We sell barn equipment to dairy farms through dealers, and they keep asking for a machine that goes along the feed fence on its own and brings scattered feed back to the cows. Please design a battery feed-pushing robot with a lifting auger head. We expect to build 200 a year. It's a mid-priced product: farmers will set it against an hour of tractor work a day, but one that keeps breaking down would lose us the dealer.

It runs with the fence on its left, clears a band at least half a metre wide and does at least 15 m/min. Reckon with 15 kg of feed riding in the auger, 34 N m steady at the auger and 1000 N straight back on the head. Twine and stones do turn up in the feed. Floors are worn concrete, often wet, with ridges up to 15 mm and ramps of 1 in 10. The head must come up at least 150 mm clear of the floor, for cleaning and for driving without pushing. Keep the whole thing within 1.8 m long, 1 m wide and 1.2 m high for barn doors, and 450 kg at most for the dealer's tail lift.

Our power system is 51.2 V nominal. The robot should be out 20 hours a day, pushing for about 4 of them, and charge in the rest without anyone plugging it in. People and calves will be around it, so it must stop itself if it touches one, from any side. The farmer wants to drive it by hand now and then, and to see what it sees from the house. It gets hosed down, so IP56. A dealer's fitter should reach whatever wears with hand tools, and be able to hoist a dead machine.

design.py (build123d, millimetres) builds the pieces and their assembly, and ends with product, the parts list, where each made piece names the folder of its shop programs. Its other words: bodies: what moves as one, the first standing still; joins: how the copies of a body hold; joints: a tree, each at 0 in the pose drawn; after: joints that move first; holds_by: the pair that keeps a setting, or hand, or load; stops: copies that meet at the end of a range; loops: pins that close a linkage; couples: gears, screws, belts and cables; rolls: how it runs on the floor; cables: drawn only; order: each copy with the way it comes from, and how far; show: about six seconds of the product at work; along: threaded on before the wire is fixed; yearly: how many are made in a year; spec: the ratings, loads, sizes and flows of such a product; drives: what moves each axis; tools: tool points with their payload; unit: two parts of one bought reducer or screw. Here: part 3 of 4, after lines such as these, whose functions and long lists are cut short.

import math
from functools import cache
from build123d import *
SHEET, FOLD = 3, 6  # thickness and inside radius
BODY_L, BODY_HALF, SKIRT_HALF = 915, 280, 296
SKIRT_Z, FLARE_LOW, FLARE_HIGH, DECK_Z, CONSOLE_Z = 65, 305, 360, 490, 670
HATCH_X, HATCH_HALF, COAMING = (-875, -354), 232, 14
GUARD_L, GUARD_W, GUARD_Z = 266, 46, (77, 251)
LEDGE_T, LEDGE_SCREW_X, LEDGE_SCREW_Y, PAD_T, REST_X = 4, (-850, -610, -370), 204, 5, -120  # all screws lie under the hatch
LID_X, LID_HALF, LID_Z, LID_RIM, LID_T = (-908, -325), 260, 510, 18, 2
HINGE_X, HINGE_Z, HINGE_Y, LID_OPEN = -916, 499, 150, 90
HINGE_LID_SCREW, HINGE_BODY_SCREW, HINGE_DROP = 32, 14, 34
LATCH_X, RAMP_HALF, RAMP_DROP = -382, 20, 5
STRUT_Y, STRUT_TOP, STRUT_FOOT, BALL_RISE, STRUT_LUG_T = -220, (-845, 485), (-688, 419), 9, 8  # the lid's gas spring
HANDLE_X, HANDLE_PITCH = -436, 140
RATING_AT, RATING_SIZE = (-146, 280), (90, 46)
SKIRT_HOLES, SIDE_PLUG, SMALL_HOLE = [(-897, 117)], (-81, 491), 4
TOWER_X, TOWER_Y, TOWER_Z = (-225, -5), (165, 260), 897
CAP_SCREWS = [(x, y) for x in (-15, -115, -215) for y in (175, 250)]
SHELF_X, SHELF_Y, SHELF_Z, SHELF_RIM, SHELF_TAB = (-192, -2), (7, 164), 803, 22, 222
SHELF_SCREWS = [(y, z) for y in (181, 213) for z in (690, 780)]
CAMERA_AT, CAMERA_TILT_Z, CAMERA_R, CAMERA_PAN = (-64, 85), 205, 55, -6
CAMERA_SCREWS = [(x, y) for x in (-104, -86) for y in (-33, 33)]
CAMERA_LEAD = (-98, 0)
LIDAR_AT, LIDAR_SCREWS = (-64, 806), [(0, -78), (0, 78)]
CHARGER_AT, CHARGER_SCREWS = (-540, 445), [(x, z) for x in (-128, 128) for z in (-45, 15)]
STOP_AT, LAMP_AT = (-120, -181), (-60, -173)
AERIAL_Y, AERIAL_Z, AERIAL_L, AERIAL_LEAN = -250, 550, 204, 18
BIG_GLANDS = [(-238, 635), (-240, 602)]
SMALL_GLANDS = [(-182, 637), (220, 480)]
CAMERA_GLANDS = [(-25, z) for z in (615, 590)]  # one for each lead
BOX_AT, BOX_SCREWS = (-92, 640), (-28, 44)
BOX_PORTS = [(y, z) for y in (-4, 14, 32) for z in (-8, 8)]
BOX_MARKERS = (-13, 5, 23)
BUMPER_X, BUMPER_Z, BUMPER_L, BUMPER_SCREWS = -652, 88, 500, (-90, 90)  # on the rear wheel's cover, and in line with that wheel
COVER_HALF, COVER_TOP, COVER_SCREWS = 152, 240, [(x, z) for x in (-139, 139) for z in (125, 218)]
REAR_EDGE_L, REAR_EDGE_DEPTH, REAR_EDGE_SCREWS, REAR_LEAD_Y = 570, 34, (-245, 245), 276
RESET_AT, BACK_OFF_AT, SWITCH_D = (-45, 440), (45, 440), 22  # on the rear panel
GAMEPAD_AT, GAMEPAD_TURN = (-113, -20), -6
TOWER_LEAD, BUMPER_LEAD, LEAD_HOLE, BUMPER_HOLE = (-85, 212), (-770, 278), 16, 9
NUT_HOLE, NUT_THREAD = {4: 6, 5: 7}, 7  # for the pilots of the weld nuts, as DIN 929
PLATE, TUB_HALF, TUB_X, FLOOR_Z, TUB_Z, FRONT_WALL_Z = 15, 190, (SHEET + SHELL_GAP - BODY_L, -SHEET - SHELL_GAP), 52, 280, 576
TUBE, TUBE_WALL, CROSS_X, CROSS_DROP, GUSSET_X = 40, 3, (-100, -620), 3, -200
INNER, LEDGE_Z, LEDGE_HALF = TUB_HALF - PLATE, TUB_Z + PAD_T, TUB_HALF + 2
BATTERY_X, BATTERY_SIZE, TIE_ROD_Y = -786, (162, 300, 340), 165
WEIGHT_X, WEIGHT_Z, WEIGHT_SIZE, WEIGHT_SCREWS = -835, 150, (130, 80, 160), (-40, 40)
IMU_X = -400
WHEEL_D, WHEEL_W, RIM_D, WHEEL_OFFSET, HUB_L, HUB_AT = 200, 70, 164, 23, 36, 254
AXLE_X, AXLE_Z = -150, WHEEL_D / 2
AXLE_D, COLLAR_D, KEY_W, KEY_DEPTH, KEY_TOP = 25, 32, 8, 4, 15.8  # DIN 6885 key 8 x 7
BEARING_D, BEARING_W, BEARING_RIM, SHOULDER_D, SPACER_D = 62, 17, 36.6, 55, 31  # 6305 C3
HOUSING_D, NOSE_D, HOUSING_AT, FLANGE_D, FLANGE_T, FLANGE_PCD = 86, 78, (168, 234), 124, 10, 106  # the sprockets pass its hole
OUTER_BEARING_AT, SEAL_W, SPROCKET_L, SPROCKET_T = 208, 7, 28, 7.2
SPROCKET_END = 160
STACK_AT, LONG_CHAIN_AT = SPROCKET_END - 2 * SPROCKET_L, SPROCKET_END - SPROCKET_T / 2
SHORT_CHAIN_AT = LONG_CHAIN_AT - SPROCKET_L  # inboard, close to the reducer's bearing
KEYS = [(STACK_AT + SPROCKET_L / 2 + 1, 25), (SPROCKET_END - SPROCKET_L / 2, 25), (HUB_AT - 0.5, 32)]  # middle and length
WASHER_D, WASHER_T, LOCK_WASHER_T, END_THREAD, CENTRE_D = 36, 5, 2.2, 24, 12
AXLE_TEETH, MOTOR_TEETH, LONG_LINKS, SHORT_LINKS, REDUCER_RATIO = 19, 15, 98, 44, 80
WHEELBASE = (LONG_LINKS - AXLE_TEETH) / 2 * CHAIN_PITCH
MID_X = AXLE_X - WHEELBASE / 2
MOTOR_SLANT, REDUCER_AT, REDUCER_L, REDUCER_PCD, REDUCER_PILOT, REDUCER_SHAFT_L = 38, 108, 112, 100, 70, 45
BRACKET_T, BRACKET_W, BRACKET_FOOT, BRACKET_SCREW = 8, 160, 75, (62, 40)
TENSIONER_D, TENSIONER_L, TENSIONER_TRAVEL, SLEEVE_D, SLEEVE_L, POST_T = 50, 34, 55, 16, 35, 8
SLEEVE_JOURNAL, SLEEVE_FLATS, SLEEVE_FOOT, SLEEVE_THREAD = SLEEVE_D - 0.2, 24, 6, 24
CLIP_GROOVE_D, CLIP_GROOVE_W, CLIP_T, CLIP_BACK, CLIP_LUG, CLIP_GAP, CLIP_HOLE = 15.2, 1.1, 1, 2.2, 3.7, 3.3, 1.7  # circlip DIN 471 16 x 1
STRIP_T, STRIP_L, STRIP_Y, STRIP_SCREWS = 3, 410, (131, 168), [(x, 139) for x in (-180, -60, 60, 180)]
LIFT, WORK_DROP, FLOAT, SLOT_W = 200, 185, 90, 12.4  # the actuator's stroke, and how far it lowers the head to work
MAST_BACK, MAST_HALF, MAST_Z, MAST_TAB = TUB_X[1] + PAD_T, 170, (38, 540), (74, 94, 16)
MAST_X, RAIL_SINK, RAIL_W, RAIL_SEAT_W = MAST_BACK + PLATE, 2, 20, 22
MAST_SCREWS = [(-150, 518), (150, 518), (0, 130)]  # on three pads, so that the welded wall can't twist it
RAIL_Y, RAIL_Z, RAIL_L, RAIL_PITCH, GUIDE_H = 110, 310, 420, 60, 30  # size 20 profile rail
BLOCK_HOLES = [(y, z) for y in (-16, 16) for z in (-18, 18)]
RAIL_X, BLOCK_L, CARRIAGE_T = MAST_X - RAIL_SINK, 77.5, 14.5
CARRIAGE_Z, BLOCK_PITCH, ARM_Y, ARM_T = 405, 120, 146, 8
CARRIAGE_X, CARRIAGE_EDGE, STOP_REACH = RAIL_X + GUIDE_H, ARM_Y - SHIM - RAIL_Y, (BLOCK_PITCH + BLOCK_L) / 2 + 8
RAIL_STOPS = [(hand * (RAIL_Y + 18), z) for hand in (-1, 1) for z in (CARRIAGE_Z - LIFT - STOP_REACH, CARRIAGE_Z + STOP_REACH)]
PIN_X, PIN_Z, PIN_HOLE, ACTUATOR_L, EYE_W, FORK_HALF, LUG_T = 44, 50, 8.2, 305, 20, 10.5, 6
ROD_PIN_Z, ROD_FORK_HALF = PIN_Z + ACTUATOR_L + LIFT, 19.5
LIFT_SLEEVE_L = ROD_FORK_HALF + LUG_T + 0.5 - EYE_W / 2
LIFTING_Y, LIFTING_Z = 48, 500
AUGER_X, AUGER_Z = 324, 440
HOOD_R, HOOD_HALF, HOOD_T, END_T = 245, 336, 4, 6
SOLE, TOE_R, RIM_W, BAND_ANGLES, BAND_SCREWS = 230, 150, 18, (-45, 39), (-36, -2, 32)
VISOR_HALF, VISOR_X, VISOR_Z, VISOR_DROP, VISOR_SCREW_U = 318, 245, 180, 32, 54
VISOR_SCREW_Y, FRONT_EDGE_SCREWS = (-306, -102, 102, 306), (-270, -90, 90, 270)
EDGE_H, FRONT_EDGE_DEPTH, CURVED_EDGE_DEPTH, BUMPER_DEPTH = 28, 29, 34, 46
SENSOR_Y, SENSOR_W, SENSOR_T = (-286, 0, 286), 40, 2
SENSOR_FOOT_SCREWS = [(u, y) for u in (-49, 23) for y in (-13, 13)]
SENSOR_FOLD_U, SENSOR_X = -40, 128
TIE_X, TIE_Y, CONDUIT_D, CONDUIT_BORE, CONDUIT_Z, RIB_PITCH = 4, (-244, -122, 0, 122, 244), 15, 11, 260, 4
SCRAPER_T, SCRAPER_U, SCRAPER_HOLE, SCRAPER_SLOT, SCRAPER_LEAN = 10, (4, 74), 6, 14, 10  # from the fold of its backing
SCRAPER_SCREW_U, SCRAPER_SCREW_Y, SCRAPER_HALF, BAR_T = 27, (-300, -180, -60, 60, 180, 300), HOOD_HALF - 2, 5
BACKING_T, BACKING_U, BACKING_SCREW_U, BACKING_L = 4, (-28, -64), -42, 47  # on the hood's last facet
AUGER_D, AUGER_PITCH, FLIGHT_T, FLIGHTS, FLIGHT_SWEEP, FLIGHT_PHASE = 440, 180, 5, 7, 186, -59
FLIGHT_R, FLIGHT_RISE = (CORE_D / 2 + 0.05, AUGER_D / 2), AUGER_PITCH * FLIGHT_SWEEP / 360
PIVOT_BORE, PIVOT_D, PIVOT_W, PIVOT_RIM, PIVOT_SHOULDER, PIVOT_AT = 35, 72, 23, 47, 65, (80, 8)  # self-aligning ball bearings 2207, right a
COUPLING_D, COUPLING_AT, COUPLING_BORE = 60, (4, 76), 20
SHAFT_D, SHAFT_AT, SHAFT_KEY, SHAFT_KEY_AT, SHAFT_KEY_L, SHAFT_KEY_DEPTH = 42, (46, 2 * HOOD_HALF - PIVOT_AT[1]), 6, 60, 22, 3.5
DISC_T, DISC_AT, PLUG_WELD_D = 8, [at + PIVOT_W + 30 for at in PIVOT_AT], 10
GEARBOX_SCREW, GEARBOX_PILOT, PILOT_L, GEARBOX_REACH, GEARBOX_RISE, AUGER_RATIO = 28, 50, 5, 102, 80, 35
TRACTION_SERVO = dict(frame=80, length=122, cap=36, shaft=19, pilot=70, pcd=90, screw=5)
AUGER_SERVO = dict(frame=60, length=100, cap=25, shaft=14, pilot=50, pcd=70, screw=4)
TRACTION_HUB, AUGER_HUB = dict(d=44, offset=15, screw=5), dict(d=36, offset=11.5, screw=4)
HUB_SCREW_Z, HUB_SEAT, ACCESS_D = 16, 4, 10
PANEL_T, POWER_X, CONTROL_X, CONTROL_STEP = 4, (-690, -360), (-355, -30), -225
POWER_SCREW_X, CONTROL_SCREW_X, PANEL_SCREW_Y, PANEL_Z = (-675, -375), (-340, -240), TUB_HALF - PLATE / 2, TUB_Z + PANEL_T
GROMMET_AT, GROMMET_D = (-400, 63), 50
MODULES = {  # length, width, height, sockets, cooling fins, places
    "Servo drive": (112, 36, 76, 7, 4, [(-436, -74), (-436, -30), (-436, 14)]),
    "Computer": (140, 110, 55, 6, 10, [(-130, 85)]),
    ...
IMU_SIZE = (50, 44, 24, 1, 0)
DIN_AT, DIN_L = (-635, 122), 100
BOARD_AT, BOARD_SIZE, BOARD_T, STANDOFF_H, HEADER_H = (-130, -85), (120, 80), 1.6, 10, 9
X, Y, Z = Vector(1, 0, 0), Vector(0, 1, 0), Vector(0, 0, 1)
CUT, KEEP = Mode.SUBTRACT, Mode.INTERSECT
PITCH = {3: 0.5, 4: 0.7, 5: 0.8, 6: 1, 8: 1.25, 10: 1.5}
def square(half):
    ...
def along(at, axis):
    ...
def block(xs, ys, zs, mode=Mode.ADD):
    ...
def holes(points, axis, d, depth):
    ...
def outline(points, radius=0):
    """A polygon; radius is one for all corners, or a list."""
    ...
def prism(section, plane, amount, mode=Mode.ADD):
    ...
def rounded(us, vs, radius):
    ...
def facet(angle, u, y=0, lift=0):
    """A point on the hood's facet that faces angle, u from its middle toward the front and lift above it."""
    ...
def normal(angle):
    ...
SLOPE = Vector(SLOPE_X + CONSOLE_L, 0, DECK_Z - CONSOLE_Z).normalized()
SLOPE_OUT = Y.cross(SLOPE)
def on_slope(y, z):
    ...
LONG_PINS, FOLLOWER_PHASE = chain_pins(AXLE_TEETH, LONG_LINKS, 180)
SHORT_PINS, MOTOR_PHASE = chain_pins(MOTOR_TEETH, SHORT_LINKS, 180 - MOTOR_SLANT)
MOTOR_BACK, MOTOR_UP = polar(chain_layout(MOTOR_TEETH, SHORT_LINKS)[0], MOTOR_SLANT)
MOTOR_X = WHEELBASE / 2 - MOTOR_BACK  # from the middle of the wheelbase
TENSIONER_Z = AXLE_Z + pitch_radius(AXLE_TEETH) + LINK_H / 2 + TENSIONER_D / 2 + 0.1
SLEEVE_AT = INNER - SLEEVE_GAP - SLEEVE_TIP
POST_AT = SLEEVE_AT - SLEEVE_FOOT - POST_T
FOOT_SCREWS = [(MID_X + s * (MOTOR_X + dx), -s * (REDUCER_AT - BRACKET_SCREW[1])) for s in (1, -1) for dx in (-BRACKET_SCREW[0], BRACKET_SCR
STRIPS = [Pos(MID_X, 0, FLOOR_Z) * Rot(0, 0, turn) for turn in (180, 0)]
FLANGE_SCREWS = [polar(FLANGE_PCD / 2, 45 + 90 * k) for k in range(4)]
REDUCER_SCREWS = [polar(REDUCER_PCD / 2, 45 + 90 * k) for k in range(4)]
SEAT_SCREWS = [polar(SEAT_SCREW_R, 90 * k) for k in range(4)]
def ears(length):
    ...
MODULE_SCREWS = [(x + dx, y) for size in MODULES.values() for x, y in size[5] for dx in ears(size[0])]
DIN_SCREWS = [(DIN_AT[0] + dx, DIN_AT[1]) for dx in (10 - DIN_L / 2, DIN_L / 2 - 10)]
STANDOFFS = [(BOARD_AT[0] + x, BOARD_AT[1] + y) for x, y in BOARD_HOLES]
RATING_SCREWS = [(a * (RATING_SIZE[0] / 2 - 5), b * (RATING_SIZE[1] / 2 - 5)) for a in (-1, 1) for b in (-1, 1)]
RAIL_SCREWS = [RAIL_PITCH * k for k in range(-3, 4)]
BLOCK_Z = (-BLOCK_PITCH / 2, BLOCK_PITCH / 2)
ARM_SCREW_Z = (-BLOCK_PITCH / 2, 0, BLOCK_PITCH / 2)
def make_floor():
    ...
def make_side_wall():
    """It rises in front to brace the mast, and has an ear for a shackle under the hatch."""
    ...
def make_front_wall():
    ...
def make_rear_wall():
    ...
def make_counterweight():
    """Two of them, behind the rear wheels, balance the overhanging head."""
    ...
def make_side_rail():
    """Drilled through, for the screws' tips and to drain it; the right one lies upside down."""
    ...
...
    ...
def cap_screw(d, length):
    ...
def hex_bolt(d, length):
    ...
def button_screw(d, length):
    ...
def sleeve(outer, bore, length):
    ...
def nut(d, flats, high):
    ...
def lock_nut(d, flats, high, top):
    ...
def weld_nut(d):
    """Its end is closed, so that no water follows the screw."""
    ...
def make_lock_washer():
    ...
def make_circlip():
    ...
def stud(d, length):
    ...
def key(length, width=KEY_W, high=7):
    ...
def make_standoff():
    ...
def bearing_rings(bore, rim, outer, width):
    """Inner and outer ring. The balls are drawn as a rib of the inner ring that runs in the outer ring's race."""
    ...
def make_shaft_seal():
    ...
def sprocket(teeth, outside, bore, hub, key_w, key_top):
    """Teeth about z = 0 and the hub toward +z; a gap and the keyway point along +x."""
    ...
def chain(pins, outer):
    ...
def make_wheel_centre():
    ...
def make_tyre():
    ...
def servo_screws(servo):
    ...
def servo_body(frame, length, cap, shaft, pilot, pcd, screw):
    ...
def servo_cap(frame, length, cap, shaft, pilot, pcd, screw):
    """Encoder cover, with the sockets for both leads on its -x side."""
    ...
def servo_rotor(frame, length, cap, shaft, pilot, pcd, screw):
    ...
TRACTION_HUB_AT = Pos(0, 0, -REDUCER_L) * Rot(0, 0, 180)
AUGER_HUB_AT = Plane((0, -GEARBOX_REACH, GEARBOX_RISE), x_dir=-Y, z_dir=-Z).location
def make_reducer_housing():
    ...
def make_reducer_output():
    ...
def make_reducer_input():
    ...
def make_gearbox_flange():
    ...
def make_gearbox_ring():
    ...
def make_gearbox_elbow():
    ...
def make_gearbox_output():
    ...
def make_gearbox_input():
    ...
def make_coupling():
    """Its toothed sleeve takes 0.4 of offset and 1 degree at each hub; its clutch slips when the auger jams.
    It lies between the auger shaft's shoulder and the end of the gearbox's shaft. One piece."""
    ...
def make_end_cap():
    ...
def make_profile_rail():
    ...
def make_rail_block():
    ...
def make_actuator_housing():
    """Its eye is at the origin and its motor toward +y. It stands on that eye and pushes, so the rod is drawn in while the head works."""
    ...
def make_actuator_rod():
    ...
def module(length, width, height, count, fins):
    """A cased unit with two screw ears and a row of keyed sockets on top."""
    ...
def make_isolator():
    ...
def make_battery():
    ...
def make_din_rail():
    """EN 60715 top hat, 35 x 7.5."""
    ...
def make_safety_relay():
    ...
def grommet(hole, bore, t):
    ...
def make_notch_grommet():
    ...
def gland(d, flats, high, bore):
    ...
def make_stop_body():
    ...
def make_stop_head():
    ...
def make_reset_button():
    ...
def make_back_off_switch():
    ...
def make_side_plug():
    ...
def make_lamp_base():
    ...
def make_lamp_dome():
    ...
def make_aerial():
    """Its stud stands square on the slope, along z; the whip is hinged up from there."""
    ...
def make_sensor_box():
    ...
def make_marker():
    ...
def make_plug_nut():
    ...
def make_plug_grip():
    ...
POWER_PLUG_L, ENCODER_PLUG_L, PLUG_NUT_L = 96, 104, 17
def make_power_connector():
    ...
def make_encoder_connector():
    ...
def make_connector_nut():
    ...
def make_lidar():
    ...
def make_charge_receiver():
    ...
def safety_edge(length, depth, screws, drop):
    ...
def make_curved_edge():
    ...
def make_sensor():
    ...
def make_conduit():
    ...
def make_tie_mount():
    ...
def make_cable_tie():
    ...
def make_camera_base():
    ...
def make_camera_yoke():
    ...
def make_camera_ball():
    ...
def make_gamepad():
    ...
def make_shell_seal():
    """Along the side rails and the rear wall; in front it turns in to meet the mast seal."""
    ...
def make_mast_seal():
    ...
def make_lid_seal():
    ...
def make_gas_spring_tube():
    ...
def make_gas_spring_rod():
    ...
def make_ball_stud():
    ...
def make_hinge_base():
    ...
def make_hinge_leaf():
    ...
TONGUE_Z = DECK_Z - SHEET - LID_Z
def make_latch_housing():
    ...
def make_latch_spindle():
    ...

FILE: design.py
def make_latch_tongue():
    """Its bent wings are ramps that draw the lid down on its seal."""
    top = [(-RAMP_HALF, TONGUE_Z - RAMP_DROP), (-3, TONGUE_Z), (3, TONGUE_Z), (RAMP_HALF, TONGUE_Z - RAMP_DROP)]
    with BuildPart() as tongue:
        prism(rounded((-10, 16), (-9, 9), [6, 0, 0, 6]), Plane.XY.offset(TONGUE_Z - 4), 4)
        prism(outline(top + [(y, z - 4) for y, z in top[::-1]]), Plane.YZ.offset(16), HATCH_X[1] - LATCH_X - 6)
        block((-3.55, 3.55), (-3.55, 3.55), (TONGUE_Z - 4, TONGUE_Z), CUT)
    return tongue.part


def make_handle():
    half = HANDLE_PITCH / 2
    with BuildPart() as handle:
        line = [(-half - 9, 0), (-half - 2, 20), (-half + 18, 34), (half - 18, 34), (half + 2, 20), (half + 9, 0), (half - 8, 0), (half - 11, 16), (half - 22, 26), (22 - half, 26), (11 - half, 16), (8 - half, 0)]
        prism(outline(line, [0, 15, 15, 15, 15, 0, 0, 8, 8, 8, 8, 0]), Plane.YZ.offset(-9), 18)
        holes([(0, y, 0) for y in (-half, half)], Z, 5, 11)
    return handle.part


# ---------------------------------------------------------------- where every copy stands
HEAD = Pos(AUGER_X, 0, AUGER_Z)
END_Y = HOOD_HALF + END_T
SIDES = [Pos(MID_X, 0, AXLE_Z) * Rot(0, 0, turn) * Rot(90, 0, 0) for turn in (0, 180)]  # z outward; the left gear is the right one turned round
WHEELS = ["right front", "right rear", "left rear", "left front"]
HOUSINGS = [s * Pos(x, 0, 0) for s in SIDES for x in (WHEELBASE / 2, -WHEELBASE / 2)]
AXLES = [h * Rot(0, 0, FOLLOWER_PHASE * (k % 2)) for k, h in enumerate(HOUSINGS)]
HUBS = [a * Pos(0, 0, HUB_AT) * Rot(180 * ("rear" in name), 0, 0) for a, name in zip(AXLES, WHEELS)]
MOTORS = [s * Pos(MOTOR_X, MOTOR_UP, REDUCER_AT) for s in SIDES]
SERVOS = [m * Pos(0, 0, -REDUCER_L) for m in MOTORS]
MOTOR_SPROCKETS = [m * Pos(0, 0, SHORT_CHAIN_AT - REDUCER_AT) * Rot(0, 0, MOTOR_PHASE) for m in MOTORS]  # teeth toward the reducer
TENSIONERS = [s * Pos(0, TENSIONER_Z - AXLE_Z, SLEEVE_AT) for s in SIDES]
GEARBOX = HEAD * Pos(0, -END_Y, 0)
AUGER_MOTOR = GEARBOX * Pos(0, -GEARBOX_REACH, GEARBOX_RISE) * Rot(180, 0, 0)
AUGER = HEAD * Rot(90, 0, 0)
AUGER_ENDS = [HEAD * Pos(0, hand * HOOD_HALF, 0) * Rot(hand * 90, 0, 0) for hand in (-1, 1)]  # z inward
SCRAPER = HEAD * Plane(BACKING_FOLD, x_dir=BLADE_WAY, z_dir=BLADE_FACE).location
CARRIAGES = [Pos(CARRIAGE_X, hand * RAIL_Y, CARRIAGE_Z) * Rot(90 - hand * 90, 0, 0) for hand in (-1, 1)]
PINS = [Pos(PIN_X, 0, PIN_Z), Pos(PIN_X, 0, ROD_PIN_Z)]
ACTUATOR = PINS[0] * Rot(0, 180, 0)
SLEEVES = [PINS[1] * along((0, hand * EYE_W / 2, 0), Y * hand) for hand in (-1, 1)]
CAMERA = Pos(*CAMERA_AT, SHELF_Z)
CAMERA_YOKE = CAMERA * Rot(0, 0, CAMERA_PAN)
HINGES = [Pos(HINGE_X, y, HINGE_Z) for y in (-HINGE_Y, HINGE_Y)]
LATCH = Pos(LATCH_X, 0, LID_Z)
BALLS = [Vector(x, STRUT_Y, z) for x, z in (STRUT_FOOT, STRUT_TOP)]
STRUT = [Plane(a, x_dir=b - a, z_dir=out).location for a, b, out in zip(BALLS, BALLS[::-1], (Y, -Y))]  # rod and tube
BUMPERS = [Pos(BUMPER_X, hand * (SKIRT_HALF + SHEET), BUMPER_Z) * Rot(0, 0, hand * 90) for hand in (-1, 1)]
REAR_EDGE = Pos(-BODY_L, 0, BUMPER_Z) * Rot(0, 0, 180)
SWITCHES = [along((-BODY_L, *at), -X) for at in (RESET_AT, BACK_OFF_AT)]
RATING = Pos(RATING_AT[0], -SKIRT_HALF, RATING_AT[1]) * Rot(90, 0, 0)
AERIAL = Plane(on_slope(AERIAL_Y, AERIAL_Z), x_dir=-SLOPE, z_dir=SLOPE_OUT).location
BIG = [along((0, y, z), X) for y, z in BIG_GLANDS] + [along((*TOWER_LEAD, CONSOLE_Z - SHEET), -Z)]
SMALL = [along((0, y, z), X) for y, z in SMALL_GLANDS] + [along(on_slope(*at), SLOPE_OUT) for at in CAMERA_GLANDS]
LEDGE_GLANDS = [along((BUMPER_LEAD[0], hand * BUMPER_LEAD[1], LEDGE_Z), -Z) for hand in (-1, 1)]
PLUGS = [along((18, BOX_AT[0] + y, BOX_AT[1] + z), X) for y, z in BOX_PORTS[:1] + BOX_PORTS[2:]]
TIES = [HEAD * Pos(TIE_X, y, HOOD_R) for y in TIE_Y]

CONNECTORS = [along((193, -443, 460), (-0.7, 0.35, 0.6)), along((145, -411, 450), (-0.27, 0.36, 0.9))]
BATTERY_TOP = FLOOR_Z + SHEET + BATTERY_SIZE[2]
HERE = Location()


def shifted(places, z, flip=False):
    return [p * Pos(0, 0, z) * Rot(180 * flip, 0, 0) for p in places]


def on_head(points, axis):
    return [HEAD * along(p, axis) for p in points]


def behind(places):
    """Panel nuts, on the far side of the shell's sheet."""
    return shifted(places, -SHEET, True)


BEARINGS = [a * Pos(0, 0, z) for a in AXLES for z in (OUTER_BEARING_AT, HOUSING_AT[0])]
PIVOTS = [end * Pos(0, 0, at) for end, at in zip(AUGER_ENDS, PIVOT_AT)]
END_WASHERS = [p for a in AXLES for p in (a * Pos(0, 0, STACK_AT) * Rot(180, 0, 0), a * Pos(0, 0, HUB_AT + HUB_L / 2))]
HOOD_WASHERS = on_head([facet(60, VISOR_SCREW_U, y, SHEET) for y in VISOR_SCREW_Y], normal(60))
FOOT_WASHERS = on_head([facet(60, u, y + dy, SENSOR_T) for y in SENSOR_Y for u, dy in SENSOR_FOOT_SCREWS], normal(60))
SEAT_WASHERS = [HEAD * along((x, -END_Y, z), -Y) for x, z in SEAT_SCREWS]
BRACKET_WASHERS = [Pos(x, y, FLOOR_Z + BRACKET_T) for x, y in FOOT_SCREWS]
TENSIONER_WASHERS = shifted(TENSIONERS, -SLEEVE_FOOT - POST_T, True)
MAST_WASHERS = [along((MAST_X, y, z), X) for y, z in MAST_SCREWS]
HANDLE_WASHERS = [along((HANDLE_X, y, LID_Z - LID_T), -Z) for y in (-HANDLE_PITCH / 2, HANDLE_PITCH / 2)]

AT = {
    "Side wall": [Pos(0, -TUB_HALF, 0), Pos(0, INNER, 0)],
    "Side rail": [Pos(0, hand * (TUB_HALF + TUBE / 2), TUB_Z - TUBE / 2) * Rot(90 - hand * 90, 0, 0) for hand in (-1, 1)],
    "Cross tube": [Pos(x, 0, TUB_Z - TUBE / 2 - CROSS_DROP) * Rot(0, 0, 90) for x in CROSS_X],
    "Seat pad": [Pos(x, hand * LEDGE_SCREW_Y, TUB_Z) for hand in (-1, 1) for x in LEDGE_SCREW_X],
    "Rest pad": [Pos(REST_X, hand * LEDGE_SCREW_Y, TUB_Z) for hand in (-1, 1)],
    "Mast pad": [along((TUB_X[1], y, z), X) for y, z in MAST_SCREWS],
    "Counterweight": [Pos(WEIGHT_X, hand * (TUB_HALF + WEIGHT_SIZE[1] / 2), WEIGHT_Z) for hand in (-1, 1)],
    "Counterweight screw": [along((WEIGHT_X, hand * (TUB_HALF + WEIGHT_SIZE[1]), WEIGHT_Z + z), Y * hand) for hand in (-1, 1) for z in WEIGHT_SCREWS],
    "Wear strip": STRIPS, "Strip screw": [s * Pos(x, y, STRIP_T) for s in STRIPS for x, y in STRIP_SCREWS],
    "Tensioner post": [Pos(MID_X, y, FLOOR_Z) for y in (-POST_AT - POST_T, POST_AT)],
    "Axle housing": HOUSINGS, "Axle": AXLES, "Wheel centre": HUBS, "Tyre": HUBS,
    "Housing screw": [h * Pos(x, y, TUB_HALF + FLANGE_T) for h in HOUSINGS for x, y in FLANGE_SCREWS],
    "Bearing inner ring": BEARINGS, "Bearing outer ring": BEARINGS,
    "Shaft seal": shifted(HOUSINGS, HOUSING_AT[1] - SEAL_W - 0.5),
    "Bearing spacer": shifted(AXLES, HOUSING_AT[0] + BEARING_W),
    "Short spacer": shifted(AXLES, SPROCKET_END), "Long spacer": shifted(AXLES[1::2], STACK_AT),
    "Axle sprocket": shifted(AXLES, LONG_CHAIN_AT, True) + shifted(AXLES[::2], SHORT_CHAIN_AT, True),
    **{name: [a * Pos(AXLE_D / 2 - KEY_DEPTH, 0, middle) * Rot(0, 90, 0) for a in axles]
       for name, (middle, _), axles in zip(("Drive key", "Sprocket key", "Wheel key"), KEYS, (AXLES[::2], AXLES, AXLES))},
    "End washer": END_WASHERS, "Lock washer": shifted(END_WASHERS, WASHER_T), "End screw": shifted(END_WASHERS, WASHER_T + LOCK_WASHER_T),
    "Motor bracket": MOTORS, "Reducer housing": MOTORS, "Reducer input": MOTORS,
    "Reducer output": [m * Rot(0, 0, MOTOR_PHASE) for m in MOTORS],
    "Traction servo": SERVOS, "Traction encoder and brake": SERVOS, "Traction rotor": SERVOS,
    "Traction servo screw": [s * along((x, y, -7), -Z) for s in SERVOS for x, y in servo_screws(TRACTION_SERVO)],
    "Reducer screw": [m * Pos(x, y, BRACKET_T) for m in MOTORS for x, y in REDUCER_SCREWS],
    "Motor sprocket": MOTOR_SPROCKETS, "Set screw": [s * along(axis * r + Z * SPROCKET_L / 2, axis) for s in MOTOR_SPROCKETS for axis, r in ((X, 22.5), (Y, 20))],
    "Hub screw": [m * TRACTION_HUB_AT * along((TRACTION_HUB["offset"], -HUB_SEAT, HUB_SCREW_Z), -Y) for m in MOTORS],
    "Auger hub screw": [GEARBOX * AUGER_HUB_AT * along((AUGER_HUB["offset"], -HUB_SEAT, HUB_SCREW_Z), -Y)],
    "Access plug": [m * TRACTION_HUB_AT * along((TRACTION_HUB["offset"], -34.5, HUB_SCREW_Z), -Y) for m in MOTORS]
    + [GEARBOX * AUGER_HUB_AT * along((AUGER_HUB["offset"], -25.5, HUB_SCREW_Z), -Y)],
    "Bracket washer": BRACKET_WASHERS, "Bracket screw": shifted(BRACKET_WASHERS, 2),
    "Long chain": shifted(HOUSINGS[::2], LONG_CHAIN_AT), "Short chain": shifted(HOUSINGS[::2], SHORT_CHAIN_AT),
    "Chain tensioner": shifted(TENSIONERS, (SLEEVE_L - TENSIONER_L) / 2), "Tensioner sleeve": TENSIONERS,
    "Tensioner washer": TENSIONER_WASHERS, "Tensioner screw": shifted(TENSIONER_WASHERS, 2), "Tensioner circlip": shifted(TENSIONERS, SLEEVE_L + CLIP_GROOVE_W - CLIP_T),
    "IMU screw": [Pos(IMU_X + x, 0, FLOOR_Z + 3) for x in ears(IMU_SIZE[0])],
    "Tie rod": [Pos(BATTERY_X, y, FLOOR_Z - 14 + 380) for y in (-TIE_ROD_Y, TIE_ROD_Y)],
    "Jam nut": [Pos(BATTERY_X, y, FLOOR_Z) for y in (-TIE_ROD_Y, TIE_ROD_Y)],
    "Tie rod nut": [Pos(BATTERY_X, y, BATTERY_TOP + SHEET) for y in (-TIE_ROD_Y, TIE_ROD_Y)],
    **{name: [Pos(x, y, PANEL_Z) for x, y in size[5]] for name, size in MODULES.items()},
    "Module screw": [Pos(x, y, PANEL_Z + 3) for x, y in MODULE_SCREWS],
    "DIN rail screw": [Pos(x, y, PANEL_Z + 1) for x, y in DIN_SCREWS],
    "Standoff": [Pos(x, y, PANEL_Z) for x, y in STANDOFFS],
    "Board screw": [Pos(x, y, PANEL_Z + STANDOFF_H + BOARD_T) for x, y in STANDOFFS],
    "Plate screw": [Pos(x, y, PANEL_Z) for x in POWER_SCREW_X + CONTROL_SCREW_X for y in (-PANEL_SCREW_Y, PANEL_SCREW_Y)],
    "Ledge": [Pos(0, 0, LEDGE_Z + LEDGE_T) * Rot(180, 0, 0), Pos(0, 0, LEDGE_Z)],
    "Ledge screw": [Pos(x, hand * LEDGE_SCREW_Y, LEDGE_Z + LEDGE_T) for hand in (-1, 1) for x in LEDGE_SCREW_X],
    "Long coaming": [Pos(sum(HATCH_X) / 2, hand * (HATCH_HALF + COAMING / 2), DECK_Z) for hand in (-1, 1)],
    "Short coaming": [Pos(x + end * COAMING / 2, 0, DECK_Z) * Rot(0, 0, 90) for x, end in zip(HATCH_X, (-1, 1))],
    "Ball stud": shifted(STRUT, -BALL_RISE),
    "Lead grommet": [along((CHARGER_AT[0], BODY_HALF - SHEET, CHARGER_AT[1]), Y), CAMERA * Pos(*CAMERA_LEAD, -SHEET)],
    "Wheel guard": [Pos(AXLE_X, -SKIRT_HALF - GUARD_W, 0), Pos(AXLE_X, SKIRT_HALF, 0)],
    "Wheel cover": [Pos(BUMPER_X, -SKIRT_HALF, 0), Pos(BUMPER_X, SKIRT_HALF + SHEET, 0)],
    "Cover screw": [along((BUMPER_X + x, hand * (SKIRT_HALF + SHEET), z), Y * hand) for hand in (-1, 1) for x, z in COVER_SCREWS],
    "Rating plate screw": [RATING * Pos(x, y, 1) for x, y in RATING_SCREWS],
    "Bumper": BUMPERS, "Bumper screw": [b * along((-SHEET, y, 0), -X) for b in BUMPERS for y in BUMPER_SCREWS],
    "Rear edge screw": [REAR_EDGE * along((-SHEET, y, 0), -X) for y in REAR_EDGE_SCREWS], "Switch nut": behind(SWITCHES),
    "Charge receiver screw": [along((CHARGER_AT[0] + x, BODY_HALF + 4, CHARGER_AT[1] + z), Y) for x, z in CHARGER_SCREWS],
    "Large gland": BIG, "Large gland nut": behind(BIG), "Small gland": SMALL + LEDGE_GLANDS,
    "Small gland nut": behind(SMALL) + shifted(LEDGE_GLANDS, -LEDGE_T, True),
    "Stop button nut": behind([Pos(*STOP_AT, CONSOLE_Z)]), "Lamp nut": behind([Pos(*LAMP_AT, CONSOLE_Z)]), "Aerial nut": behind([AERIAL]),
    "Sensor box screw": [along((13, BOX_AT[0] + y, BOX_AT[1]), X) for y in BOX_SCREWS],
    "Plug nut": PLUGS, "Plug grip": PLUGS, "Port marker": [Pos(17.8, BOX_AT[0] + y, BOX_AT[1] + z) for y in BOX_MARKERS for z in (-8, 8)],
    "Lidar screw": [along((LIDAR_AT[0] + x, TOWER_Y[1] + 3, LIDAR_AT[1] + z), Y) for x, z in LIDAR_SCREWS],
    "Cap screw": [Pos(x, y, TOWER_Z + SHEET) for x, y in CAP_SCREWS],
    "Shelf screw": [along((SHELF_X[1], y, z), X) for y, z in SHELF_SCREWS],
    "Camera screw": [CAMERA * Pos(x, y, 5) for x, y in CAMERA_SCREWS],
    "Hinge base": HINGES, "Hinge leaf": HINGES,
    "Hinge screw": [along((-BODY_L - 3, y + dy, HINGE_Z - HINGE_DROP), -X) for y in (-HINGE_Y, HINGE_Y) for dy in (-HINGE_BODY_SCREW, HINGE_BODY_SCREW)],
    "Leaf screw": [along((LID_X[0] - 3, y + dy, HINGE_Z), -X) for y in (-HINGE_Y, HINGE_Y) for dy in (-HINGE_LID_SCREW, HINGE_LID_SCREW)],
    "Handle washer": HANDLE_WASHERS, "Handle screw": shifted(HANDLE_WASHERS, 1),
    "Latch nut": [LATCH * along((0, 0, -LID_T), -Z)], "Latch washer": [LATCH * along((0, 0, TONGUE_Z - 4), -Z)],
    "Latch screw": [LATCH * along((0, 0, TONGUE_Z - 4.8), -Z)],
    "Mast washer": MAST_WASHERS, "Mast screw": shifted(MAST_WASHERS, 2),
    "Mast lug": [PINS[0] * Pos(0, y, 0) for y in (-FORK_HALF - LUG_T, FORK_HALF)],
    "Lifting lug": [Pos(MAST_X, y, LIFTING_Z) for y in (-LIFTING_Y - ARM_T, LIFTING_Y)],
    "Profile rail": [Pos(RAIL_X, y, RAIL_Z) for y in (-RAIL_Y, RAIL_Y)],
    "Rail stop": [along((MAST_X, y, z), X) for y, z in RAIL_STOPS],
    "Rail screw": [along((RAIL_X + 9, y, RAIL_Z + z), X) for y in (-RAIL_Y, RAIL_Y) for z in RAIL_SCREWS],
    "Rail block": [Pos(RAIL_X, y, CARRIAGE_Z + z) for z in BLOCK_Z for y in (-RAIL_Y, RAIL_Y)],
    "Carriage plate": CARRIAGES, "Arm shim": CARRIAGES,
    "Block screw": [c * along((CARRIAGE_T, y, z + dz), X) for c in CARRIAGES for y, z in BLOCK_HOLES for dz in BLOCK_Z],
    "Arm screw": [c * along((PLATE / 2, ARM_Y + ARM_T - RAIL_Y, z), Y) for c in CARRIAGES for z in ARM_SCREW_Z],
    "Actuator bolt": [PINS[0] * along((0, -FORK_HALF - LUG_T, 0), -Y)],
    "Lift sleeve": SLEEVES, "Lift washer": shifted(SLEEVES, LIFT_SLEEVE_L), "Rod bolt": shifted(SLEEVES[:1], LIFT_SLEEVE_L + 1.6),
    "Actuator nut": [PINS[0] * along((0, FORK_HALF + LUG_T, 0), Y), *shifted(SLEEVES[1:], LIFT_SLEEVE_L + 1.6)],
    "Head arm": [HEAD * Pos(0, y, 0) for y in (-ARM_Y - ARM_T, ARM_Y)],
    "Rod lug": [HEAD * Pos(0, y, 0) for y in (-ROD_FORK_HALF - LUG_T, ROD_FORK_HALF)],
    "Auger inner ring": PIVOTS, "Auger outer ring": PIVOTS, "Auger disc": [end * Pos(0, 0, at) for end, at in zip(AUGER_ENDS, DISC_AT)],
    "Tail screw": [AUGER_ENDS[1] * along((x, y, TAIL_AT[0]), -Z) for x, y in SEAT_SCREWS],
    "Flight": [AUGER * Pos(0, 0, (k - FLIGHTS / 2) * FLIGHT_RISE) * Rot(0, 0, FLIGHT_PHASE + FLIGHT_SWEEP * k) for k in range(FLIGHTS)],
    "Gearbox screw": [GEARBOX * along((x, -10, z), -Y) for x, z in square(GEARBOX_SCREW)],
    "Bearing washer": SEAT_WASHERS, "Bearing screw": shifted(SEAT_WASHERS, 1.6),
    "Auger servo screw": [AUGER_MOTOR * along((x, y, -7), -Z) for x, y in servo_screws(AUGER_SERVO)],
    "Scraper screw": [SCRAPER * along((SCRAPER_SCREW_U, y, -BACKING_T), -Z) for y in SCRAPER_SCREW_Y],
    "Backing screw": on_head([facet(210, BACKING_SCREW_U, y, BACKING_T) for y in SCRAPER_SCREW_Y], normal(210)),
    "Visor washer": HOOD_WASHERS, "Visor screw": shifted(HOOD_WASHERS, 1),
    "Front edge screw": on_head([(VISOR_X - SHEET, y, FRONT_EDGE_Z - 3) for y in FRONT_EDGE_SCREWS], -X),
    "Curved edge screw": [HEAD * along(facet(a, 0, -END_Y - RIM_W / 2, -0.05), -normal(a)) for a in BAND_SCREWS],
    "Sensor bracket": [HEAD * Pos(0, y, 0) for y in SENSOR_Y], "Sensor": [HEAD * Pos(SENSOR_X, y, SENSOR_TOP) for y in SENSOR_Y],
    "Sensor screw": on_head([(SENSOR_X - 9, y + dy, SENSOR_TOP + SENSOR_T) for y in SENSOR_Y for dy in (-12.7, 12.7)], Z),
    "Foot washer": FOOT_WASHERS, "Foot screw": shifted(FOOT_WASHERS, 1),
    "Tie mount": TIES, "Cable tie": TIES, "Tie mount screw": shifted(TIES, 2),
    "Connector nut": [CONNECTORS[1] * Pos(0, 0, z) for z in (0, (ENCODER_PLUG_L - PLUG_NUT_L) / 2, ENCODER_PLUG_L - PLUG_NUT_L)],
}
NUTTED = {  # the sheets that carry weld nuts: their screws, and the grip from the head to the sheet's far face
    "Console": ("Sensor box screw", 13 + SHEET), "Rear panel": ("Hinge screw", 3 + SHEET), "Left panel": ("Charge receiver screw", 4 + SHEET),
    "Tower front": ("Shelf screw", 2 * SHEET), "Tower side": ("Lidar screw", 3 + SHEET), "Camera shelf": ("Camera screw", 5 + SHEET), "Lid": ("Leaf screw", 3 + LID_T),
}
AT.update({f"{sheet} nut": shifted(AT[screw], -grip, True) for sheet, (screw, grip) in NUTTED.items()})
AT["Cover nut"] = shifted(AT["Cover screw"], -2 * SHEET, True)  # four on each side panel
SCREWS = {  # socket cap screws: thread and length. All without a lock nut are fitted with threadlocker, which also seals those that pass the shell
    "Housing screw": (8, 25), "Counterweight screw": (10, 100), "Traction servo screw": (5, 16), "Reducer screw": (6, 20), "Bracket screw": (10, 25),
    "Strip screw": (4, 10), "IMU screw": (4, 10), "Module screw": (4, 8), "Board screw": (3, 6), "Plate screw": (6, 12), "Ledge screw": (5, 10),
    "Bumper screw": (5, 12), "Charge receiver screw": (5, 12), "Sensor box screw": (4, 20), "Lidar screw": (4, 10), "Cap screw": (4, 8), "Shelf screw": (5, 12),
    "Camera screw": (4, 12), "Hinge screw": (5, 12), "Leaf screw": (4, 10), "Handle screw": (5, 12), "Latch screw": (4, 12), "Mast screw": (10, 35),
    "Rail screw": (5, 20), "Block screw": (5, 20), "Arm screw": (8, 20), "Actuator bolt": (8, 45), "Rod bolt": (8, 70), "Rail stop": (6, 10), "Gearbox screw": (5, 25),
    "Auger servo screw": (4, 16), "Scraper screw": (5, 20), "Backing screw": (5, 10), "Visor screw": (5, 10), "Front edge screw": (5, 12), "Curved edge screw": (5, 12),
    "Sensor screw": (3, 8), "Foot screw": (5, 8), "Hub screw": (5, 16), "Auger hub screw": (4, 12), "Tail screw": (6, 16), "Rear edge screw": (5, 12),
    "Cover screw": (5, 12),
}
HEX_BOLTS = {"End screw": (10, 25), "Tensioner screw": (10, 30)}  # a spanner reaches them from the side
BUTTON_SCREWS = {"Bearing screw": (8, 20), "DIN rail screw": (4, 6), "Rating plate screw": (3, 5), "Tie mount screw": (4, 6)}


def copies(name, piece):
    return [place * piece for place in AT[name]]


def screws(name):
    kind, sizes = next((kind, sizes) for kind, sizes in ((cap_screw, SCREWS), (hex_bolt, HEX_BOLTS), (button_screw, BUTTON_SCREWS)) if name in sizes)
    return copies(name, kind(*sizes[name]))


if __name__ == "__main__":
    assembly = Compound(children=[
        Pos(0, 0, FLOOR_Z - PLATE) * make_floor(),  # Floor-1
        *copies("Side wall", make_side_wall()),  # Side wall
        Pos(TUB_X[1] - PLATE, 0, 0) * make_front_wall(),  # Front wall-1
        Pos(TUB_X[0], 0, 0) * make_rear_wall(),  # Rear wall-1
        *copies("Side rail", make_side_rail()),  # Side rail
        *copies("Cross tube", make_cross_tube()),  # Cross tube
        *copies("Seat pad", make_seat_pad()),  # Seat pad
        *copies("Rest pad", make_rest_pad()),  # Rest pad
        *copies("Mast pad", make_mast_pad()),  # Mast pad
        *copies("Counterweight", make_counterweight()),  # Counterweight
        *copies("Wear strip", make_wear_strip()),  # Wear strip
        *copies("Tensioner post", make_tensioner_post()),  # Tensioner post
        Pos(BATTERY_X, 0, FLOOR_Z) * make_battery_tray(),  # Battery tray-1
        Pos(0, 0, TUB_Z) * make_shell_seal(),  # Shell seal-1
        Pos(TUB_X[1], 0, 0) * make_mast_seal(),  # Mast seal-1
        *copies("Axle housing", make_axle_housing()),  # Axle housing
        *copies("Axle", make_axle()),  # Axle
        *copies("Bearing inner ring", bearing_rings(AXLE_D, BEARING_RIM, BEARING_D, BEARING_W)[0]),  # Bearing inner ring
        *copies("Bearing outer ring", bearing_rings(AXLE_D, BEARING_RIM, BEARING_D, BEARING_W)[1]),  # Bearing outer ring
        *copies("Shaft seal", make_shaft_seal()),  # Shaft seal
        *copies("Bearing spacer", make_bearing_spacer()),  # Bearing spacer
        *copies("Short spacer", make_short_spacer()),  # Short spacer
        *copies("Long spacer", make_long_spacer()),  # Long spacer
        *copies("Axle sprocket", sprocket(AXLE_TEETH, 82.4, AXLE_D, 60, KEY_W, KEY_TOP)),  # Axle sprocket
        *copies("Sprocket key", key(KEYS[1][1])),  # Sprocket key
        *copies("Drive key", key(KEYS[0][1])),  # Drive key
        *copies("Wheel key", key(KEYS[2][1])),  # Wheel key
        *copies("Wheel centre", make_wheel_centre()),  # Wheel centre
        *copies("Tyre", make_tyre()),  # Tyre
        *copies("End washer", make_end_washer()),  # End washer
        *copies("Lock washer", make_lock_washer()),  # Lock washer
        *copies("Motor bracket", make_motor_bracket()),  # Motor bracket
        *copies("Reducer housing", make_reducer_housing()),  # Reducer housing
        *copies("Reducer input", make_reducer_input()),  # Reducer input
        *copies("Reducer output", make_reducer_output()),  # Reducer output
        *copies("Traction servo", servo_body(**TRACTION_SERVO)),  # Traction servo
        *copies("Traction encoder and brake", servo_cap(**TRACTION_SERVO)),  # Traction encoder and brake
        *copies("Traction rotor", servo_rotor(**TRACTION_SERVO)),  # Traction rotor
        *copies("Motor sprocket", sprocket(MOTOR_TEETH, 66.2, 20, 45, 6, 12.8)),  # Motor sprocket
        *copies("Set screw", stud(6, 10)),  # Set screw
        *copies("Access plug", sleeve(ACCESS_D + 1.2, 0, 5)),  # Access plug
        *copies("Bracket washer", sleeve(20, 10.5, 2)),  # Bracket washer
        *copies("Long chain", chain(LONG_PINS, False)),  # Long chain
        *copies("Long chain", chain(LONG_PINS, True)),  # Long chain outer links
        *copies("Short chain", chain(SHORT_PINS, False)),  # Short chain
        *copies("Short chain", chain(SHORT_PINS, True)),  # Short chain outer links
        *copies("Chain tensioner", make_chain_tensioner()),  # Chain tensioner
        *copies("Tensioner sleeve", make_tensioner_sleeve()),  # Tensioner sleeve
        *copies("Tensioner washer", sleeve(20, 10.5, 2)),  # Tensioner washer
        *copies("Tensioner circlip", make_circlip()),  # Tensioner circlip
        Pos(IMU_X, 0, FLOOR_Z) * module(*IMU_SIZE),  # Inertial unit-1
        Pos(BATTERY_X, 0, FLOOR_Z + SHEET) * make_battery(),  # Battery-1
        Pos(BATTERY_X, 0, BATTERY_TOP) * make_battery_clamp(),  # Battery clamp-1
        *copies("Tie rod", stud(8, 380)),  # Tie rod
        *copies("Tie rod nut", lock_nut(8, 13, 6.8, 9.2)),  # Tie rod nut
        *copies("Jam nut", nut(8, 13, 6.8)),  # Jam nut
        Pos(0, 0, TUB_Z) * make_power_plate(),  # Power plate-1
        Pos(0, 0, TUB_Z) * make_control_plate(),  # Control plate-1
        Pos(*GROMMET_AT, TUB_Z) * grommet(GROMMET_D, GROMMET_D - 8, PANEL_T),  # Grommet-1
        *copies("Lead grommet", grommet(LEAD_HOLE, 8, SHEET)),  # Lead grommet
        HERE * make_notch_grommet(),  # Notch grommet-1
        *copies("Servo drive", module(*MODULES["Servo drive"][:5])),  # Servo drive
        *copies("Computer", module(*MODULES["Computer"][:5])),  # Computer
        *copies("Converter", module(*MODULES["Converter"][:5])),  # Converter
        *copies("Router", module(*MODULES["Router"][:5])),  # Router
        *copies("Gamepad receiver", module(*MODULES["Gamepad receiver"][:5])),  # Gamepad receiver
        *copies("Fuse", module(*MODULES["Fuse"][:5])),  # Fuse
        *copies("Control fuse", module(*MODULES["Control fuse"][:5])),  # Control fuse
        *copies("Isolator", make_isolator()),  # Isolator
        *copies("Contactor", module(*MODULES["Contactor"][:5])),  # Contactor
        *copies("Distribution block", module(*MODULES["Distribution block"][:5])),  # Distribution block
        Pos(*DIN_AT, PANEL_Z) * make_din_rail(),  # DIN rail-1
        Pos(*DIN_AT, PANEL_Z) * make_safety_relay(),  # Safety relay-1
        *copies("Standoff", make_standoff()),  # Standoff
        Pos(*BOARD_AT, PANEL_Z + STANDOFF_H) * make_controller_board(),  # Controller board-1
        HERE * make_right_panel(),  # Right panel-1
        HERE * make_left_panel(),  # Left panel-1
        HERE * make_console(),  # Console-1
        HERE * make_rear_panel(),  # Rear panel-1
        *copies("Ledge", make_ledge()),  # Ledge
        Pos(0, 0, LEDGE_Z) * make_rear_ledge(),  # Rear ledge-1
        *copies("Long coaming", make_long_coaming()),  # Long coaming
        *copies("Short coaming", make_short_coaming()),  # Short coaming
        Pos(BALLS[0] - Y * BALL_RISE) * make_deck_lug(),  # Deck lug-1
        *copies("Wheel guard", make_wheel_guard()),  # Wheel guard
        *copies("Wheel cover", make_wheel_cover()),  # Wheel cover
        RATING * make_rating_plate(),  # Rating plate-1
        HERE * make_tower_front(),  # Tower front-1
        HERE * make_tower_side(),  # Tower side-1
        HERE * make_tower_back(),  # Tower back-1
        Pos(0, 0, TOWER_Z - LEDGE_T) * make_tower_frame(),  # Tower frame-1
        Pos(0, 0, TOWER_Z) * make_tower_cap(),  # Tower cap-1
        HERE * make_camera_shelf(),  # Camera shelf-1
        CAMERA * make_camera_base(),  # Camera base-1
        CAMERA_YOKE * make_camera_yoke(),  # Camera yoke-1
        CAMERA_YOKE * Pos(0, 0, CAMERA_TILT_Z) * make_camera_ball(),  # Camera ball-1
        Pos(LIDAR_AT[0], TOWER_Y[1], LIDAR_AT[1]) * make_lidar(),  # Lidar-1
        Pos(CHARGER_AT[0], BODY_HALF, CHARGER_AT[1]) * make_charge_receiver(),  # Charge receiver-1
        *copies("Bumper", safety_edge(BUMPER_L, BUMPER_DEPTH, BUMPER_SCREWS, 0)),  # Bumper

        REAR_EDGE * safety_edge(REAR_EDGE_L, REAR_EDGE_DEPTH, REAR_EDGE_SCREWS, 0),  # Rear edge-1
        SWITCHES[0] * make_reset_button(),  # Reset button-1
        SWITCHES[1] * make_back_off_switch(),  # Back-off switch-1
        *copies("Switch nut", nut(SWITCH_D, 27, 5)),  # Switch nut
        along((SIDE_PLUG[0], -BODY_HALF, SIDE_PLUG[1]), -Y) * make_side_plug(),  # Side plug-1
        *copies("Large gland", gland(20, 24, 30, 9)),  # Large gland
        *copies("Large gland nut", nut(20, 26, 6)),  # Large gland nut
        *copies("Small gland", gland(12, 15, 23, 6.5)),  # Small gland
        *copies("Small gland nut", nut(12, 17, 5)),  # Small gland nut
        Pos(*STOP_AT, CONSOLE_Z) * make_stop_body(),  # Stop button-1
        Pos(*STOP_AT, CONSOLE_Z) * make_stop_head(),  # Stop button head-1
        *copies("Stop button nut", nut(16, 19, 4)),  # Stop button nut
        Pos(*LAMP_AT, CONSOLE_Z) * make_lamp_base(),  # Lamp base-1
        Pos(*LAMP_AT, CONSOLE_Z) * make_lamp_dome(),  # Lamp dome-1
        *copies("Lamp nut", nut(22, 27, 5)),  # Lamp nut
        AERIAL * make_aerial(),  # Aerial-1
        *copies("Aerial nut", nut(8, 11, 3)),  # Aerial nut
        Pos(0, *BOX_AT) * make_sensor_box(),  # Sensor box-1
        *copies("Port marker", make_marker()),  # Port marker
        *copies("Plug nut", make_plug_nut()),  # Plug nut
        *copies("Plug grip", make_plug_grip()),  # Plug grip
        Pos(*GAMEPAD_AT, CONSOLE_Z) * Rot(0, 0, GAMEPAD_TURN) * make_gamepad(),  # Gamepad-1
        HERE * make_lid(),  # Lid-1
        Pos(0, 0, LID_Z - LID_T) * make_lid_seal(),  # Lid seal-1
        Pos(BALLS[1] + Y * (BALL_RISE + STRUT_LUG_T)) * make_lid_lug(),  # Lid lug-1
        *copies("Ball stud", make_ball_stud()),  # Ball stud
        STRUT[0] * make_gas_spring_rod(),  # Gas spring rod-1
        STRUT[1] * make_gas_spring_tube(),  # Gas spring tube-1
        *copies("Hinge base", make_hinge_base()),  # Hinge base
        *copies("Hinge leaf", make_hinge_leaf()),  # Hinge leaf
        Pos(HANDLE_X, 0, LID_Z) * make_handle(),  # Handle-1
        *copies("Handle washer", sleeve(10, 5.3, 1)),  # Handle washer
        LATCH * make_latch_housing(),  # Latch housing-1
        LATCH * make_latch_spindle(),  # Latch spindle-1
        LATCH * make_latch_tongue(),  # Latch tongue-1
        *copies("Latch washer", sleeve(9, 4.3, 0.8)),  # Latch washer
        *copies("Latch nut", nut(19, 22, 4)),  # Latch nut
        Pos(MAST_BACK, 0, 0) * make_mast_plate(),  # Mast plate-1
        *copies("Mast lug", make_mast_lug()),  # Mast lug
        *copies("Lifting lug", make_lifting_lug()),  # Lifting lug
        *copies("Mast washer", sleeve(20, 10.5, 2)),  # Mast washer
        *copies("Profile rail", make_profile_rail()),  # Profile rail
        *copies("Rail block", make_rail_block()),  # Rail block
        *copies("Carriage plate", make_carriage_plate()),  # Carriage plate
        *copies("Arm shim", make_arm_shim()),  # Arm shim
        ACTUATOR * make_actuator_housing(),  # Actuator housing-1
        ACTUATOR * Pos(0, 0, -LIFT) * make_actuator_rod(),  # Actuator rod-1
        *copies("Actuator nut", lock_nut(8, 13, 6.8, 9.2)),  # Actuator nut
        *copies("Lift sleeve", make_lift_sleeve()),  # Lift sleeve
        *copies("Lift washer", sleeve(16, 8.4, 1.6)),  # Lift washer
        HEAD * make_hood(),  # Hood-1
        HEAD * Pos(0, -END_Y, 0) * make_right_plate(),  # Right plate-1
        HEAD * Pos(0, HOOD_HALF, 0) * make_left_plate(),  # Left plate-1
        HEAD * Pos(0, -END_Y - RIM_W, 0) * make_plate_rim(),  # Plate rim-1
        HEAD * Pos(0, -END_Y - RIM_W, 0) * make_edge_band(),  # Edge band-1
        HEAD * Pos(0, -END_Y - RIM_W, 0) * make_curved_edge(),  # Curved edge-1
        *copies("Head arm", make_head_arm()),  # Head arm
        *copies("Rod lug", make_rod_lug()),  # Rod lug
        HEAD * make_scraper_backing(),  # Scraper backing-1
        SCRAPER * make_scraper(),  # Scraper-1
        SCRAPER * Pos(0, 0, SCRAPER_T) * make_scraper_bar(),  # Scraper bar-1
        HEAD * make_visor(),  # Visor-1
        *copies("Visor washer", sleeve(10, 5.3, 1)),  # Visor washer
        HEAD * Pos(VISOR_X, 0, FRONT_EDGE_Z) * safety_edge(2 * VISOR_HALF + 4, FRONT_EDGE_DEPTH, FRONT_EDGE_SCREWS, 3),  # Front edge-1
        *copies("Sensor bracket", make_sensor_bracket()),  # Sensor bracket
        *copies("Sensor", make_sensor()),  # Sensor
        *copies("Foot washer", sleeve(10, 5.3, 1)),  # Foot washer
        *copies("Tie mount", make_tie_mount()),  # Tie mount
        *copies("Cable tie", make_cable_tie()),  # Cable tie
        HEAD * make_conduit(),  # Conduit-1
        AUGER * make_core_tube(),  # Core tube-1
        AUGER_ENDS[0] * make_auger_shaft(),  # Auger shaft-1
        *copies("Auger disc", make_auger_disc()),  # Auger disc
        *copies("Flight", make_flight()),  # Flight
        *copies("Auger inner ring", bearing_rings(PIVOT_BORE, PIVOT_RIM, PIVOT_D, PIVOT_W)[0]),  # Auger inner ring
        *copies("Auger outer ring", bearing_rings(PIVOT_BORE, PIVOT_RIM, PIVOT_D, PIVOT_W)[1]),  # Auger outer ring
        AUGER_ENDS[0] * make_coupling(),  # Coupling-1
        AUGER_ENDS[0] * Pos(COUPLING_BORE / 2 - SHAFT_KEY_DEPTH, 0, SHAFT_KEY_AT) * Rot(0, 90, 0) * key(SHAFT_KEY_L, SHAFT_KEY, SHAFT_KEY),  # Coupling key-1
        AUGER_ENDS[0] * make_auger_bearing_housing(),  # Auger bearing housing-1
        AUGER_ENDS[1] * make_tail_housing(),  # Tail housing-1
        AUGER_ENDS[1] * Pos(0, 0, TAIL_AT[0]) * make_end_cap(),  # End cap-1
        AUGER_ENDS[1] * Pos(0, 0, TAIL_AT[1]) * make_bearing_shim(),  # Bearing shim-1
        *copies("Bearing washer", sleeve(16, 8.4, 1.6)),  # Bearing washer
        GEARBOX * make_gearbox_flange(),  # Gearbox flange-1
        GEARBOX * make_gearbox_ring(),  # Gearbox ring-1
        GEARBOX * make_gearbox_elbow(),  # Gearbox elbow-1
        GEARBOX * make_gearbox_output(),  # Gearbox output-1
        GEARBOX * make_gearbox_input(),  # Gearbox input-1
        AUGER_MOTOR * servo_body(**AUGER_SERVO),  # Auger servo-1
        AUGER_MOTOR * servo_cap(**AUGER_SERVO),  # Auger encoder-1
        AUGER_MOTOR * servo_rotor(**AUGER_SERVO),  # Auger rotor-1
        CONNECTORS[0] * make_power_connector(),  # Power connector-1
        CONNECTORS[1] * make_encoder_connector(),  # Encoder connector-1
        *copies("Connector nut", make_connector_nut()),  # Connector nut
        *copies("Console nut", weld_nut(4)),  # Console nut
        *copies("Rear panel nut", weld_nut(5)),  # Rear panel nut
        *copies("Left panel nut", weld_nut(5)),  # Left panel nut
        *copies("Tower front nut", weld_nut(5)),  # Tower front nut
        *copies("Tower side nut", weld_nut(4)),  # Tower side nut
        *copies("Camera shelf nut", weld_nut(4)),  # Camera shelf nut
        *copies("Lid nut", weld_nut(4)),  # Lid nut
        *copies("Cover nut", weld_nut(5)),  # Cover nut
        *screws("Housing screw"),  # Housing screw
        *screws("End screw"),  # End screw
        *screws("Traction servo screw"),  # Traction servo screw
        *screws("Reducer screw"),  # Reducer screw
        *screws("Hub screw"),  # Hub screw
        *screws("Auger hub screw"),  # Auger hub screw
        *screws("Bracket screw"),  # Bracket screw
        *screws("Tensioner screw"),  # Tensioner screw
        *screws("IMU screw"),  # IMU screw
        *screws("Module screw"),  # Module screw
        *screws("Board screw"),  # Board screw
        *screws("Plate screw"),  # Plate screw
        *screws("Ledge screw"),  # Ledge screw
        *screws("Bumper screw"),  # Bumper screw
        *screws("Charge receiver screw"),  # Charge receiver screw
        *screws("Sensor box screw"),  # Sensor box screw
        *screws("Lidar screw"),  # Lidar screw
        *screws("Cap screw"),  # Cap screw
        *screws("Shelf screw"),  # Shelf screw
        *screws("Camera screw"),  # Camera screw
        *screws("Hinge screw"),  # Hinge screw
        *screws("Leaf screw"),  # Leaf screw
        *screws("Handle screw"),  # Handle screw
        *screws("Latch screw"),  # Latch screw
        *screws("Mast screw"),  # Mast screw
        *screws("Rail screw"),  # Rail screw
        *screws("Block screw"),  # Block screw
        *screws("Arm screw"),  # Arm screw
        *screws("Actuator bolt"),  # Actuator bolt
        *screws("Gearbox screw"),  # Gearbox screw
        *screws("Bearing screw"),  # Bearing screw
        *screws("Auger servo screw"),  # Auger servo screw
        *screws("Scraper screw"),  # Scraper screw
        *screws("Visor screw"),  # Visor screw
        *screws("Front edge screw"),  # Front edge screw
        *screws("Curved edge screw"),  # Curved edge screw
        *screws("Sensor screw"),  # Sensor screw
        *screws("Foot screw"),  # Foot screw
        *screws("DIN rail screw"),  # DIN rail screw
        *screws("Rating plate screw"),  # Rating plate screw
        *screws("Tie mount screw"),  # Tie mount screw
        *screws("Counterweight screw"),  # Counterweight screw
        *screws("Strip screw"),  # Strip screw
        *screws("Rear edge screw"),  # Rear edge screw
        *screws("Rail stop"),  # Rail stop
        *screws("Rod bolt"),  # Rod bolt
        *screws("Tail screw"),  # Tail screw
        *screws("Backing screw"),  # Backing screw
        *screws("Cover screw"),  # Cover screw
    ])


# ---------------------------------------------------------------- product
GREEN, BLACK, GREY = "#4a8040 paint", "#1c1c1e paint", "dark grey paint"
STEEL = "mild steel S235"
MADE = {
    (STEEL, GREY): ["Floor", "Side wall", "Front wall", "Rear wall", "Side rail", "Cross tube", "Seat pad", "Tensioner post", "Battery tray", "Battery clamp",
                    "Motor bracket", "Rest pad", "Mast pad", "Counterweight"],
    (STEEL, GREEN): ["Right panel", "Left panel", "Console", "Rear panel", "Ledge", "Rear ledge", "Long coaming", "Short coaming", "Deck lug", "Wheel guard", "Wheel cover",
                     "Lid", "Lid lug", "Tower front", "Tower side", "Tower back", "Tower frame", "Tower cap", "Camera shelf"],
    (STEEL, BLACK): ["Mast plate", "Mast lug", "Carriage plate", "Head arm", "Rod lug", "Hood", "Right plate", "Left plate", "Plate rim", "Edge band",
                     "Visor", "Sensor bracket", "Scraper bar", "Core tube", "Flight", "Lifting lug", "Scraper backing", "Auger disc"],
    ("structural steel S355", BLACK): ["Auger shaft"],
    ("steel C45", "zinc steel"): ["Axle", "Axle housing", "Auger bearing housing", "Tail housing"],
    (STEEL, "zinc steel"): ["Bearing spacer", "Short spacer", "Long spacer", "End washer", "Tensioner sleeve", "Lift sleeve", "Power plate", "Control plate"],
    ("stainless steel 304", "stainless steel"): ["Arm shim", "Bearing shim"],
    ("acetal (POM)", "white plastic"): ["Chain tensioner", "Wear strip"],
    ("aluminium 5052-H32", "aluminium"): ["Rating plate"],
    ("rubber NR", "black rubber"): ["Scraper"],
    ("FR4", "green"): ["Controller board"],
}


def thread(d, start, way, length, pitch=None, male=False):
    return {"male": male, "d": d, "pitch": pitch or PITCH[d], "from": list(Vector(start)), "to": list(Vector(start) + way * length)}


def taps(d, points, way, length, pitch=None):
    return [thread(d, p, way, length, pitch) for p in points]


def stem(d, pitch, length):
    return [thread(d, (0, 0, 0), -Z, length, pitch, True)]


def hub_thread(place, d, offset, screw):
    return [thread(screw, (place * Pos(offset, 0.75, HUB_SCREW_Z)).position, Plane(place).y_dir, 0.3 * d)]


def bought(name, material, finish, grams, threads=()):
    return {"bought": name, "material": material, "finish": finish, "grams": grams, **({"threads": threads} if threads else {})}


def panel_nut(d, pitch, high, material="PA6", finish="white plastic", grams=1):
    return bought(f"panel nut M{d} x {pitch}", material, finish, grams, [thread(d, (0, 0, 0), Z, high, pitch)])


def blind_nut(d):
    return bought(f"round weld nut M{d} with a closed end", STEEL, GREEN, d, [thread(d, (0, 0, -0.9), Z, NUT_THREAD + 0.9)])


TRACTION = "servo motor 48 V 400 W, 1.27 N m, 3000 rpm, 80 mm frame, with encoder and 24 V spring brake 2 N m"
REDUCER = f"planetary reducer 90, two stages, {REDUCER_RATIO}:1, 120 N m, keyed shaft 20"
AUGER_DRIVE = "servo motor 48 V 400 W, 1.27 N m, 3000 rpm, 60 mm frame, with encoder and 24 V spring brake 1.3 N m, IP66"
ELBOW = f"right-angle planetary gearbox 60, {AUGER_RATIO}:1, 44 N m, 70 peak, keyed shaft 14"
WHEEL = "solid drive wheel 200 x 70, block tread, offset steel centre, bore 25 with keyway, 400 kg"
GUIDE = "profile rail 20 x 420 with two sealed carriages, 17.8 kN, plated against rust"
ACTUATOR = "electric linear actuator 24 V 1.5 A, 1500 N, 6 mm/s, stroke 200, self-locking, with end switches and potentiometer, IP66"
PTZ = "outdoor pan-tilt camera 12 V 12 W, IP66, with a geared stepper motor on each axis, aerials and bracket"
HINGE, QUARTER_TURN = f"stainless lid hinge with a stop at {LID_OPEN} degrees", "quarter-turn cam latch M19 with wing handle, lock and detent, IP66"
GAS_SPRING = "gas spring 200 N with snap-on ball sockets, rod 6, tube 15, 265 long, stroke 100"
STOP, LAMP = "emergency stop switch M16, 29 mm head, twist release, 2 NC, IP66", "dome signal lamp 24 V 2 W, M22, IP66"
PLUG, ENCODER_PLUG = "M8 sensor plug, 4 poles, moulded on its lead", "inline connector IP67, 6 poles, keyed"
BEARING, PIVOT = "ball bearing 6305-2RS C3, 25 x 62 x 17", "self-aligning ball bearing 2207-2RS, 35 x 72 x 23"
SENSOR_BOX = "passive sensor distribution box, six M8 ports, 4 poles with two floating signal wires each, marker plates, 24 V, IP67"
BLACK_PLASTIC, WHITE_PLASTIC = "#18181a plastic", "#ecebe4 plastic"
BOUGHT = {
    **{name: {"bought": f"ISO4762 M{d}x{length}", "finish": "stainless steel"} for name, (d, length) in SCREWS.items()},
    **{name: {"bought": f"ISO7380 M{d}x{length}", "finish": "blackened steel" if name == "Bearing screw" else "stainless steel"} for name, (d, length) in BUTTON_SCREWS.items()},
    **{name: {"bought": f"ISO4017 M{d}x{length}", "finish": "stainless steel"} for name, (d, length) in HEX_BOLTS.items()},
    **{name: {"bought": "ISO7089 M10"} for name in ("Bracket washer", "Tensioner washer", "Mast washer")},
    **{name: {"bought": "ISO7089 M5", "finish": "stainless steel"} for name in ("Visor washer", "Foot washer")},
    **{f"{sheet} nut": blind_nut(SCREWS[screw][0]) for sheet, (screw, _) in NUTTED.items()},
    **{name: {"bought": "ISO7089 M8", "finish": "stainless steel"} for name in ("Bearing washer", "Lift washer")},
    "Handle washer": {"bought": "NYLON M5"}, "Cover nut": blind_nut(5),
    "Tensioner circlip": {**bought("shaft circlip DIN 471 16 x 1, groove 15.2 x 1.1", "spring steel", "blackened spring steel", 0.8), "flexible": True},
